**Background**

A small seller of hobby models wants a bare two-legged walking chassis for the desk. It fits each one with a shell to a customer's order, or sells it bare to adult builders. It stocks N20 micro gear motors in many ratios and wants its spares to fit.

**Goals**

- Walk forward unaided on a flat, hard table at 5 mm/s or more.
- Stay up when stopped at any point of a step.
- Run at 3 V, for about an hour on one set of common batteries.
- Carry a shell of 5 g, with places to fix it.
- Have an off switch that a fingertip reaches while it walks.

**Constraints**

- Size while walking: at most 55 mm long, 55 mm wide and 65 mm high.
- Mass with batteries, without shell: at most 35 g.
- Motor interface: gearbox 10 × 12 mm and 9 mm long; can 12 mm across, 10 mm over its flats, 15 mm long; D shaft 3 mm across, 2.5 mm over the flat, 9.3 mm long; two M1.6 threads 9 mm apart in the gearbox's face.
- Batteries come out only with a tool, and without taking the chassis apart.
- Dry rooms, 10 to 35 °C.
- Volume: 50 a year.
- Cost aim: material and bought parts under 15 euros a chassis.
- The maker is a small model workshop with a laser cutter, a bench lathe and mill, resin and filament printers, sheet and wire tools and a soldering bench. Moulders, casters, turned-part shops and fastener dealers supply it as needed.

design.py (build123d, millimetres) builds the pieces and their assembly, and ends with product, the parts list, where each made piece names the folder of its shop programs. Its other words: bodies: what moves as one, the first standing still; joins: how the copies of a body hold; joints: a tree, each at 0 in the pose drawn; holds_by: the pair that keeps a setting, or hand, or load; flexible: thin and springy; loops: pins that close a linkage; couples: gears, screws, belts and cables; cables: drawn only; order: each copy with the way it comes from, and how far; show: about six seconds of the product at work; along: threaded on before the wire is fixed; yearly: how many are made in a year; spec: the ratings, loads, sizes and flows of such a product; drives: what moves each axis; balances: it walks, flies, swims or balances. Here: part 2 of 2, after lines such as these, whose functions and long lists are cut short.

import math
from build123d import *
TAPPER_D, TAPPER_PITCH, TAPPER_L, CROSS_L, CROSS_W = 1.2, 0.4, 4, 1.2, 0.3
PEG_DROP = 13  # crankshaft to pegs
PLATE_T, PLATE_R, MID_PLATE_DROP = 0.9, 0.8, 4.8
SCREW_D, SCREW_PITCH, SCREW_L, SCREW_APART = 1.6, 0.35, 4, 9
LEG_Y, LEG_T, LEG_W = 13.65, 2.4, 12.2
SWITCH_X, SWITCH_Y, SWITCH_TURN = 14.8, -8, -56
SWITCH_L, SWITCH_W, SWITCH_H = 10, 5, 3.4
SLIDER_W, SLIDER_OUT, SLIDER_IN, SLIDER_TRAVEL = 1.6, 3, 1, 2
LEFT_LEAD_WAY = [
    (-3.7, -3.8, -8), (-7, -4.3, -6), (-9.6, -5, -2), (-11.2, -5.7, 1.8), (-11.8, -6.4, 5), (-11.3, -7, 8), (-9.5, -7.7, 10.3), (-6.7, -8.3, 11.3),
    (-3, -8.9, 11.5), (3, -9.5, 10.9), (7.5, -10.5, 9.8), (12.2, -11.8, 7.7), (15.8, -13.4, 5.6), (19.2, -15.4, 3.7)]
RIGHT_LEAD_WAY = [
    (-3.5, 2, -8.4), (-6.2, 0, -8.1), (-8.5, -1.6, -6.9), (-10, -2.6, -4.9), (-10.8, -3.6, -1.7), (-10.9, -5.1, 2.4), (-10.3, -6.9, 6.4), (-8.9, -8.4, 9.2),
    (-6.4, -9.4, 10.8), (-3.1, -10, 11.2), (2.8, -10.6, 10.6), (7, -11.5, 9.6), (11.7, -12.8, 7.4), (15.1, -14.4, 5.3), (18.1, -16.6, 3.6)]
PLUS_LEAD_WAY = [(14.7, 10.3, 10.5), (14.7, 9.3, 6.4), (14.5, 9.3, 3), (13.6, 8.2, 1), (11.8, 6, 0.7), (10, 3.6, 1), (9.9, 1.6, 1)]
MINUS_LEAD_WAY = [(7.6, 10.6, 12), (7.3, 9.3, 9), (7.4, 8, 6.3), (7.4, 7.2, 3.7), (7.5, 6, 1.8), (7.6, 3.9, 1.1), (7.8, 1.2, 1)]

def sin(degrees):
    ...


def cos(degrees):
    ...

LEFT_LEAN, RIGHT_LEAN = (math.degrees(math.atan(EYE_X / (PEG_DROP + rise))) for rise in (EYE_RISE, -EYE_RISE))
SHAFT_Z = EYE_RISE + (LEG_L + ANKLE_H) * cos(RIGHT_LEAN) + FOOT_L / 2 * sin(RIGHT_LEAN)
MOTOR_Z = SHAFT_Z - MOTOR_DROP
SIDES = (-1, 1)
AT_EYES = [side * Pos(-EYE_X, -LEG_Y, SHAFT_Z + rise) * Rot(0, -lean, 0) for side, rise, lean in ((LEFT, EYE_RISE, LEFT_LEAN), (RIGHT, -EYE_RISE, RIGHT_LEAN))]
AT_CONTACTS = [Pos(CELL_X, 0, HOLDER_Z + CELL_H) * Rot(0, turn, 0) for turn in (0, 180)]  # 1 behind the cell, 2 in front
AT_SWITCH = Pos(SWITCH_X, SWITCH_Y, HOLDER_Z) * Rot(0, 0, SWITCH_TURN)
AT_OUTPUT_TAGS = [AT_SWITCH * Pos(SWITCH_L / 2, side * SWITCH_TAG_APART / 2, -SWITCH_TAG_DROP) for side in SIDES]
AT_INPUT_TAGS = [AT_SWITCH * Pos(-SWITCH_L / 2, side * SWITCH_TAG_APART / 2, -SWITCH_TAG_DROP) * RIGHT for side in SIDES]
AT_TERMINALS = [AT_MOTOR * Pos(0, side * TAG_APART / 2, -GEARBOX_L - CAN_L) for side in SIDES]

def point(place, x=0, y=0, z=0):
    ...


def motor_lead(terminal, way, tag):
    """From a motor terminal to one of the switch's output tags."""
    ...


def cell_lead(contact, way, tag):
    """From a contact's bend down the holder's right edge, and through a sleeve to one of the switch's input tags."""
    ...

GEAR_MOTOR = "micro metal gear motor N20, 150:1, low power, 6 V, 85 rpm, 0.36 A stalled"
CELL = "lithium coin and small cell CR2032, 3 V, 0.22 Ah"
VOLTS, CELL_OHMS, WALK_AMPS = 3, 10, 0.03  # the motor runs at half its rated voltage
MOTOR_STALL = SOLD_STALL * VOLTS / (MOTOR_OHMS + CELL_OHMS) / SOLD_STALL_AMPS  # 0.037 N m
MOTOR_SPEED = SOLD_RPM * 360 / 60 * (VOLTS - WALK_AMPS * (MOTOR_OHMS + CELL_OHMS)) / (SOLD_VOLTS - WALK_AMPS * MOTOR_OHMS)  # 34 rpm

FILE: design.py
SWITCH = "miniature slide switch DPST with solder tags and side lever, 10 x 5, 2 mm travel, 30 V 0.3 A"
MOTOR_PARTS = ["Gearbox frame-1", "Gearbox wheels-1", "Motor can-1", "Motor end cap-1", "Motor terminal-1", "Motor terminal-2", "Output shaft-1"]
SWITCH_PARTS = ["Switch body-1", "Switch slider-1", "Switch output tag-1", "Switch output tag-2", "Switch input tag-1", "Switch input tag-2"]
PRINTED = ["Hip", "Yoke", "Head", "Bevel pinion", "Bevel wheel", "Crankshaft", "Cam", "Peg", "Leg", "Foot", "Cell holder"]
UP_LEFT_LEG, UP_RIGHT_LEG = [-sin(LEFT_LEAN), 0, cos(LEFT_LEAN)], [sin(RIGHT_LEAN), 0, cos(RIGHT_LEAN)]
ALONG_SWITCH = [cos(SWITCH_TURN), sin(SWITCH_TURN), 0]
PIECES = {name: {"folder": name.lower().replace(" ", "_"), "material": "PLA", "finish": "#f26a0f plastic"} for name in PRINTED}

product = {
    "name": "3D-printed biped walker chassis",
    "yearly": 50,
    "pieces": {
        **PIECES,
        "Contact": {"folder": "contact", "material": "phosphor bronze", "finish": "bronze", "flexible": True},
        "Gearbox frame": {"bought": GEAR_MOTOR, "material": "brass", "finish": "brass", "grams": 2.7, "threads": [
            {"male": False, "d": SCREW_D, "pitch": SCREW_PITCH, "from": [0, side * SCREW_APART / 2, 0], "to": [0, side * SCREW_APART / 2, -PLATE_T]} for side in SIDES]},
        "Gearbox wheels": {"bought": GEAR_MOTOR, "material": "steel", "finish": "blackened steel", "grams": 0.7},
        "Output shaft": {"bought": GEAR_MOTOR, "material": "steel", "finish": "steel", "grams": 0.7},
        "Motor can": {"bought": GEAR_MOTOR, "material": "steel", "finish": "zinc steel", "grams": 5.6},
        "Motor end cap": {"bought": GEAR_MOTOR, "material": "PA6", "finish": "black plastic", "grams": 0.28},
        "Motor terminal": {"bought": GEAR_MOTOR, "material": "brass", "finish": "tin", "grams": 0.006},
        "Cell can": {"bought": CELL, "material": "nickel steel can with filling", "finish": "steel", "grams": 2.25},
        "Cell seal": {"bought": CELL, "material": "PP", "finish": "black plastic", "grams": 0.01},
        "Cell pole": {"bought": CELL, "material": "stainless steel", "finish": "stainless steel", "grams": 0.69},
        "Switch body": {"bought": SWITCH, "material": "PA6", "finish": "black plastic", "grams": 0.37},
        "Switch slider": {"bought": SWITCH, "material": "POM", "finish": "black plastic", "grams": 0.02},
        "Switch output tag": {"bought": SWITCH, "material": "brass", "finish": "brass", "grams": 0.02},
        "Switch input tag": {"bought": SWITCH, "material": "brass", "finish": "brass", "grams": 0.004},
        "Shrink sleeve": {"bought": "heat-shrink sleeve 2.4, 3:1, cut to 5", "material": "polyolefin", "finish": "black plastic", "grams": 0.01},
        "Joint sleeve": {"bought": "heat-shrink sleeve 2.4, 3:1, cut to 3.2", "material": "polyolefin", "finish": "black plastic", "grams": 0.01},
        "Yoke screw": {"bought": "ISO4762 M1.6x4"},  # set with thread locker
        "Keeper screw": {"bought": "ISO4762 M1.6x10"},
        "Insert": {"bought": "INSERT M1.6x3"},
        "Set screw": {"bought": "ISO4026 M2.5x5", "finish": "blackened steel"},
        "Set screw nut": {"bought": "ISO4035 M2.5", "finish": "blackened steel"},
        "Tapping screw": {"bought": "pan head thread-forming screw for plastics 1.2 x 4, blunt", "material": "steel", "finish": "zinc steel", "grams": 0.05, "threads": [
            {"male": True, "d": TAPPER_D, "pitch": -TAPPER_PITCH, "from": [0, 0, 0], "to": [0, 0, -TAPPER_L]}]},
    },
    "bodies": {
        "frame": ["Hip-1"],
        "motor shaft": ["Output shaft-1", "Bevel pinion-1"],
        "crank": ["Crankshaft-1", "Bevel wheel-1", "Cam-1", "Tapping screw-3"],
        "left leg": ["Leg-1", "Foot-1", "Tapping screw-1"],  # the feet are keyed square: on a free ankle the body would pitch and the prongs meet
        "right leg": ["Leg-2", "Foot-2", "Tapping screw-2"],
        "slider": ["Switch slider-1"],
    },
    "joins": [
        ["Switch body-1", "Cell holder-1", "glue"],  # in its pocket, where the glue is loaded in shear only
        ["Insert-1", "Cell holder-1", "press"],  # melted in by its knurl
        *[[f"Peg-{k}", "Yoke-1", "glue"] for k in (1, 2)],
        *[[f"Contact-{k}", "Cell holder-1", "glue"] for k in (1, 2)],
        *[[f"Shrink sleeve-{k}", f"Switch output tag-{k}", "press"] for k in (1, 2)],  # shrunk on with heat
        *[[f"Joint sleeve-{k}", f"Switch input tag-{k}", "press"] for k in (1, 2)],  # shrunk on with heat
    ],
    "joints": [
        {"name": "motor", "type": "hinge", "on": "frame", "moves": "motor shaft", "at": [0, 0, MOTOR_Z], "axis": [0, 0, -1]},
        {"name": "crank", "type": "hinge", "on": "frame", "moves": "crank", "at": [0, 0, SHAFT_Z], "axis": [0, 1, 0]},
        {"name": "left hip", "type": "hinge", "on": "crank", "moves": "left leg", "at": point(AT_EYES[0]), "axis": [0, 1, 0]},
        {"name": "right hip", "type": "hinge", "on": "crank", "moves": "right leg", "at": point(AT_EYES[1]), "axis": [0, 1, 0]},
        {"name": "switch", "type": "slide", "on": "frame", "moves": "slider", "at": point(AT_SWITCH, 0, SWITCH_W / 2, -SWITCH_H / 2), "axis": ALONG_SWITCH,
         "range": [0, SLIDER_TRAVEL], "holds_by": ["Switch slider-1", "Switch body-1"]},
    ],
    "loops": [
        {"between": ["left leg", "frame"], "type": "slot", "at": [0, -LEG_Y, SHAFT_Z - PEG_DROP], "axis": [0, 1, 0], "along": UP_LEFT_LEG},
        {"between": ["right leg", "frame"], "type": "slot", "at": [0, LEG_Y, SHAFT_Z - PEG_DROP], "axis": [0, 1, 0], "along": UP_RIGHT_LEG},
    ],
    "couples": [{"follows": "crank", "drive": "motor", "ratio": 1, "between": ["Bevel wheel-1", "Bevel pinion-1"]}],
    "drives": [{"joint": "motor", "by": ["Gearbox frame-1", "Output shaft-1"], "rated": MOTOR_STALL / 4, "peak": MOTOR_STALL, "speed": MOTOR_SPEED, "brake": False}],
    "balances": True,  # it walks, rocking 9 degrees each way, and makes about 14 mm a turn
    # One rail: the CR2032 cell, 3 V, 30 mA walking and 0.11 A stalled. There is no driver, sensor or brake.
    # The cell's own resistance limits a short to 0.3 A, so there is no fuse. Walking draws ten times its steady rating, so it gives only part of its charge.
    # Plus: can, rear contact, cell lead, switch pole 2, motor lead, left terminal.
    # Minus: right terminal, motor lead, switch pole 1, cell lead, front contact, pole. The switch is the stop and breaks both.
    "cables": [
        motor_lead(AT_TERMINALS[0], LEFT_LEAD_WAY, AT_OUTPUT_TAGS[1]),
        motor_lead(AT_TERMINALS[1], RIGHT_LEAD_WAY, AT_OUTPUT_TAGS[0]),
        cell_lead(AT_CONTACTS[0], PLUS_LEAD_WAY, AT_INPUT_TAGS[1]),
        cell_lead(AT_CONTACTS[1], MINUS_LEAD_WAY, AT_INPUT_TAGS[0]),
    ],
    "order": [
        {"put": MOTOR_PARTS},
        {"put": ["Yoke-1"], "from": [0, 0, 1], "travel": 12},
        {"put": ["Yoke screw-1", "Yoke screw-2"], "from": [0, 0, 1], "travel": 22},
        {"group": "hip", "steps": [
            {"put": ["Hip-1"]},
            {"put": ["Set screw nut-1"], "from": [0, 0, 1], "travel": 8}]},
        {"put": ["@hip"], "from": [0, 0, -1], "travel": 20},
        {"put": ["Set screw-1"], "from": [0, -1, 0], "travel": 16},
        {"group": "switch", "steps": [  # the cell leads are soldered to tags and contacts here, away from the PLA
            {"put": SWITCH_PARTS},
            {"put": ["Joint sleeve-1", "Joint sleeve-2"], "from": [-v for v in ALONG_SWITCH], "travel": 6},
            {"put": ["Shrink sleeve-1", "Shrink sleeve-2"], "from": ALONG_SWITCH, "travel": 10}]},
        {"group": "supply", "steps": [
            {"put": ["Cell holder-1"]},
            {"put": ["Insert-1"], "from": [1, 0, 0], "travel": 6},
            {"put": ["@switch"], "from": ALONG_SWITCH, "travel": 16},
            {"put": ["Contact-1", "Contact-2"], "from": [0, 1, 0], "travel": 16}]},
        {"put": ["@supply"], "path": [[0, 0, 6], [22, 0, 0]]},
        {"put": ["Tapping screw-6", "Tapping screw-7"], "from": [1, 0, 0], "travel": 18},
        {"put": ["Bevel pinion-1"], "from": [0, 0, 1], "travel": 16},
        {"put": ["Leg-1"], "from": UP_LEFT_LEG, "travel": 50},
        {"put": ["Leg-2"], "from": UP_RIGHT_LEG, "travel": 50},
        {"put": ["Peg-1"], "from": [0, -1, 0], "travel": 16},
        {"put": ["Peg-2"], "from": [0, 1, 0], "travel": 16},
        {"put": ["Bevel wheel-1"], "from": [0, 0, 1], "travel": 14},  # it lies in its rest, clocked by the pinion
        {"put": ["Crankshaft-1"], "from": [0, 1, 0], "travel": 40},
        {"put": ["Cam-1"], "from": [0, -1, 0], "travel": 10},
        {"put": ["Tapping screw-3"], "from": [0, -1, 0], "travel": 10},  # the flat takes the cam's torque, so nothing turns the screw
        {"put": ["Head-1"], "from": [0, 0, 1], "travel": 20},
        {"put": ["Tapping screw-4", "Tapping screw-5"], "from": [1, 0, 0], "travel": 22},
        {"put": ["Foot-1"], "from": [-v for v in UP_LEFT_LEG], "travel": 12},
        {"put": ["Tapping screw-1"], "from": [0, 1, 0], "travel": 36},  # in mid-stride a straight driver passes under the motor and beside the other leg
        {"put": ["Foot-2"], "from": [-v for v in UP_RIGHT_LEG], "travel": 12},
        {"put": ["Tapping screw-2"], "from": [0, -1, 0], "travel": 36},
        {"put": ["Cell can-1", "Cell seal-1", "Cell pole-1"], "from": [0, 1, 0], "travel": 34},
        {"put": ["Keeper screw-1"], "from": [1, 0, 0], "travel": 14},
    ],
    "show": [
        {"move": {"switch": SLIDER_TRAVEL}, "seconds": 0.3},
        {"move": {"motor": 6 * 180}, "seconds": 6 * 180 / MOTOR_SPEED, "steady": True},
        {"move": {"switch": 0}, "seconds": 0.3},
    ],
    "spec": {"grams": 27, "volts": VOLTS, "watts": VOLTS * WALK_AMPS, "run_hours": 1},
}
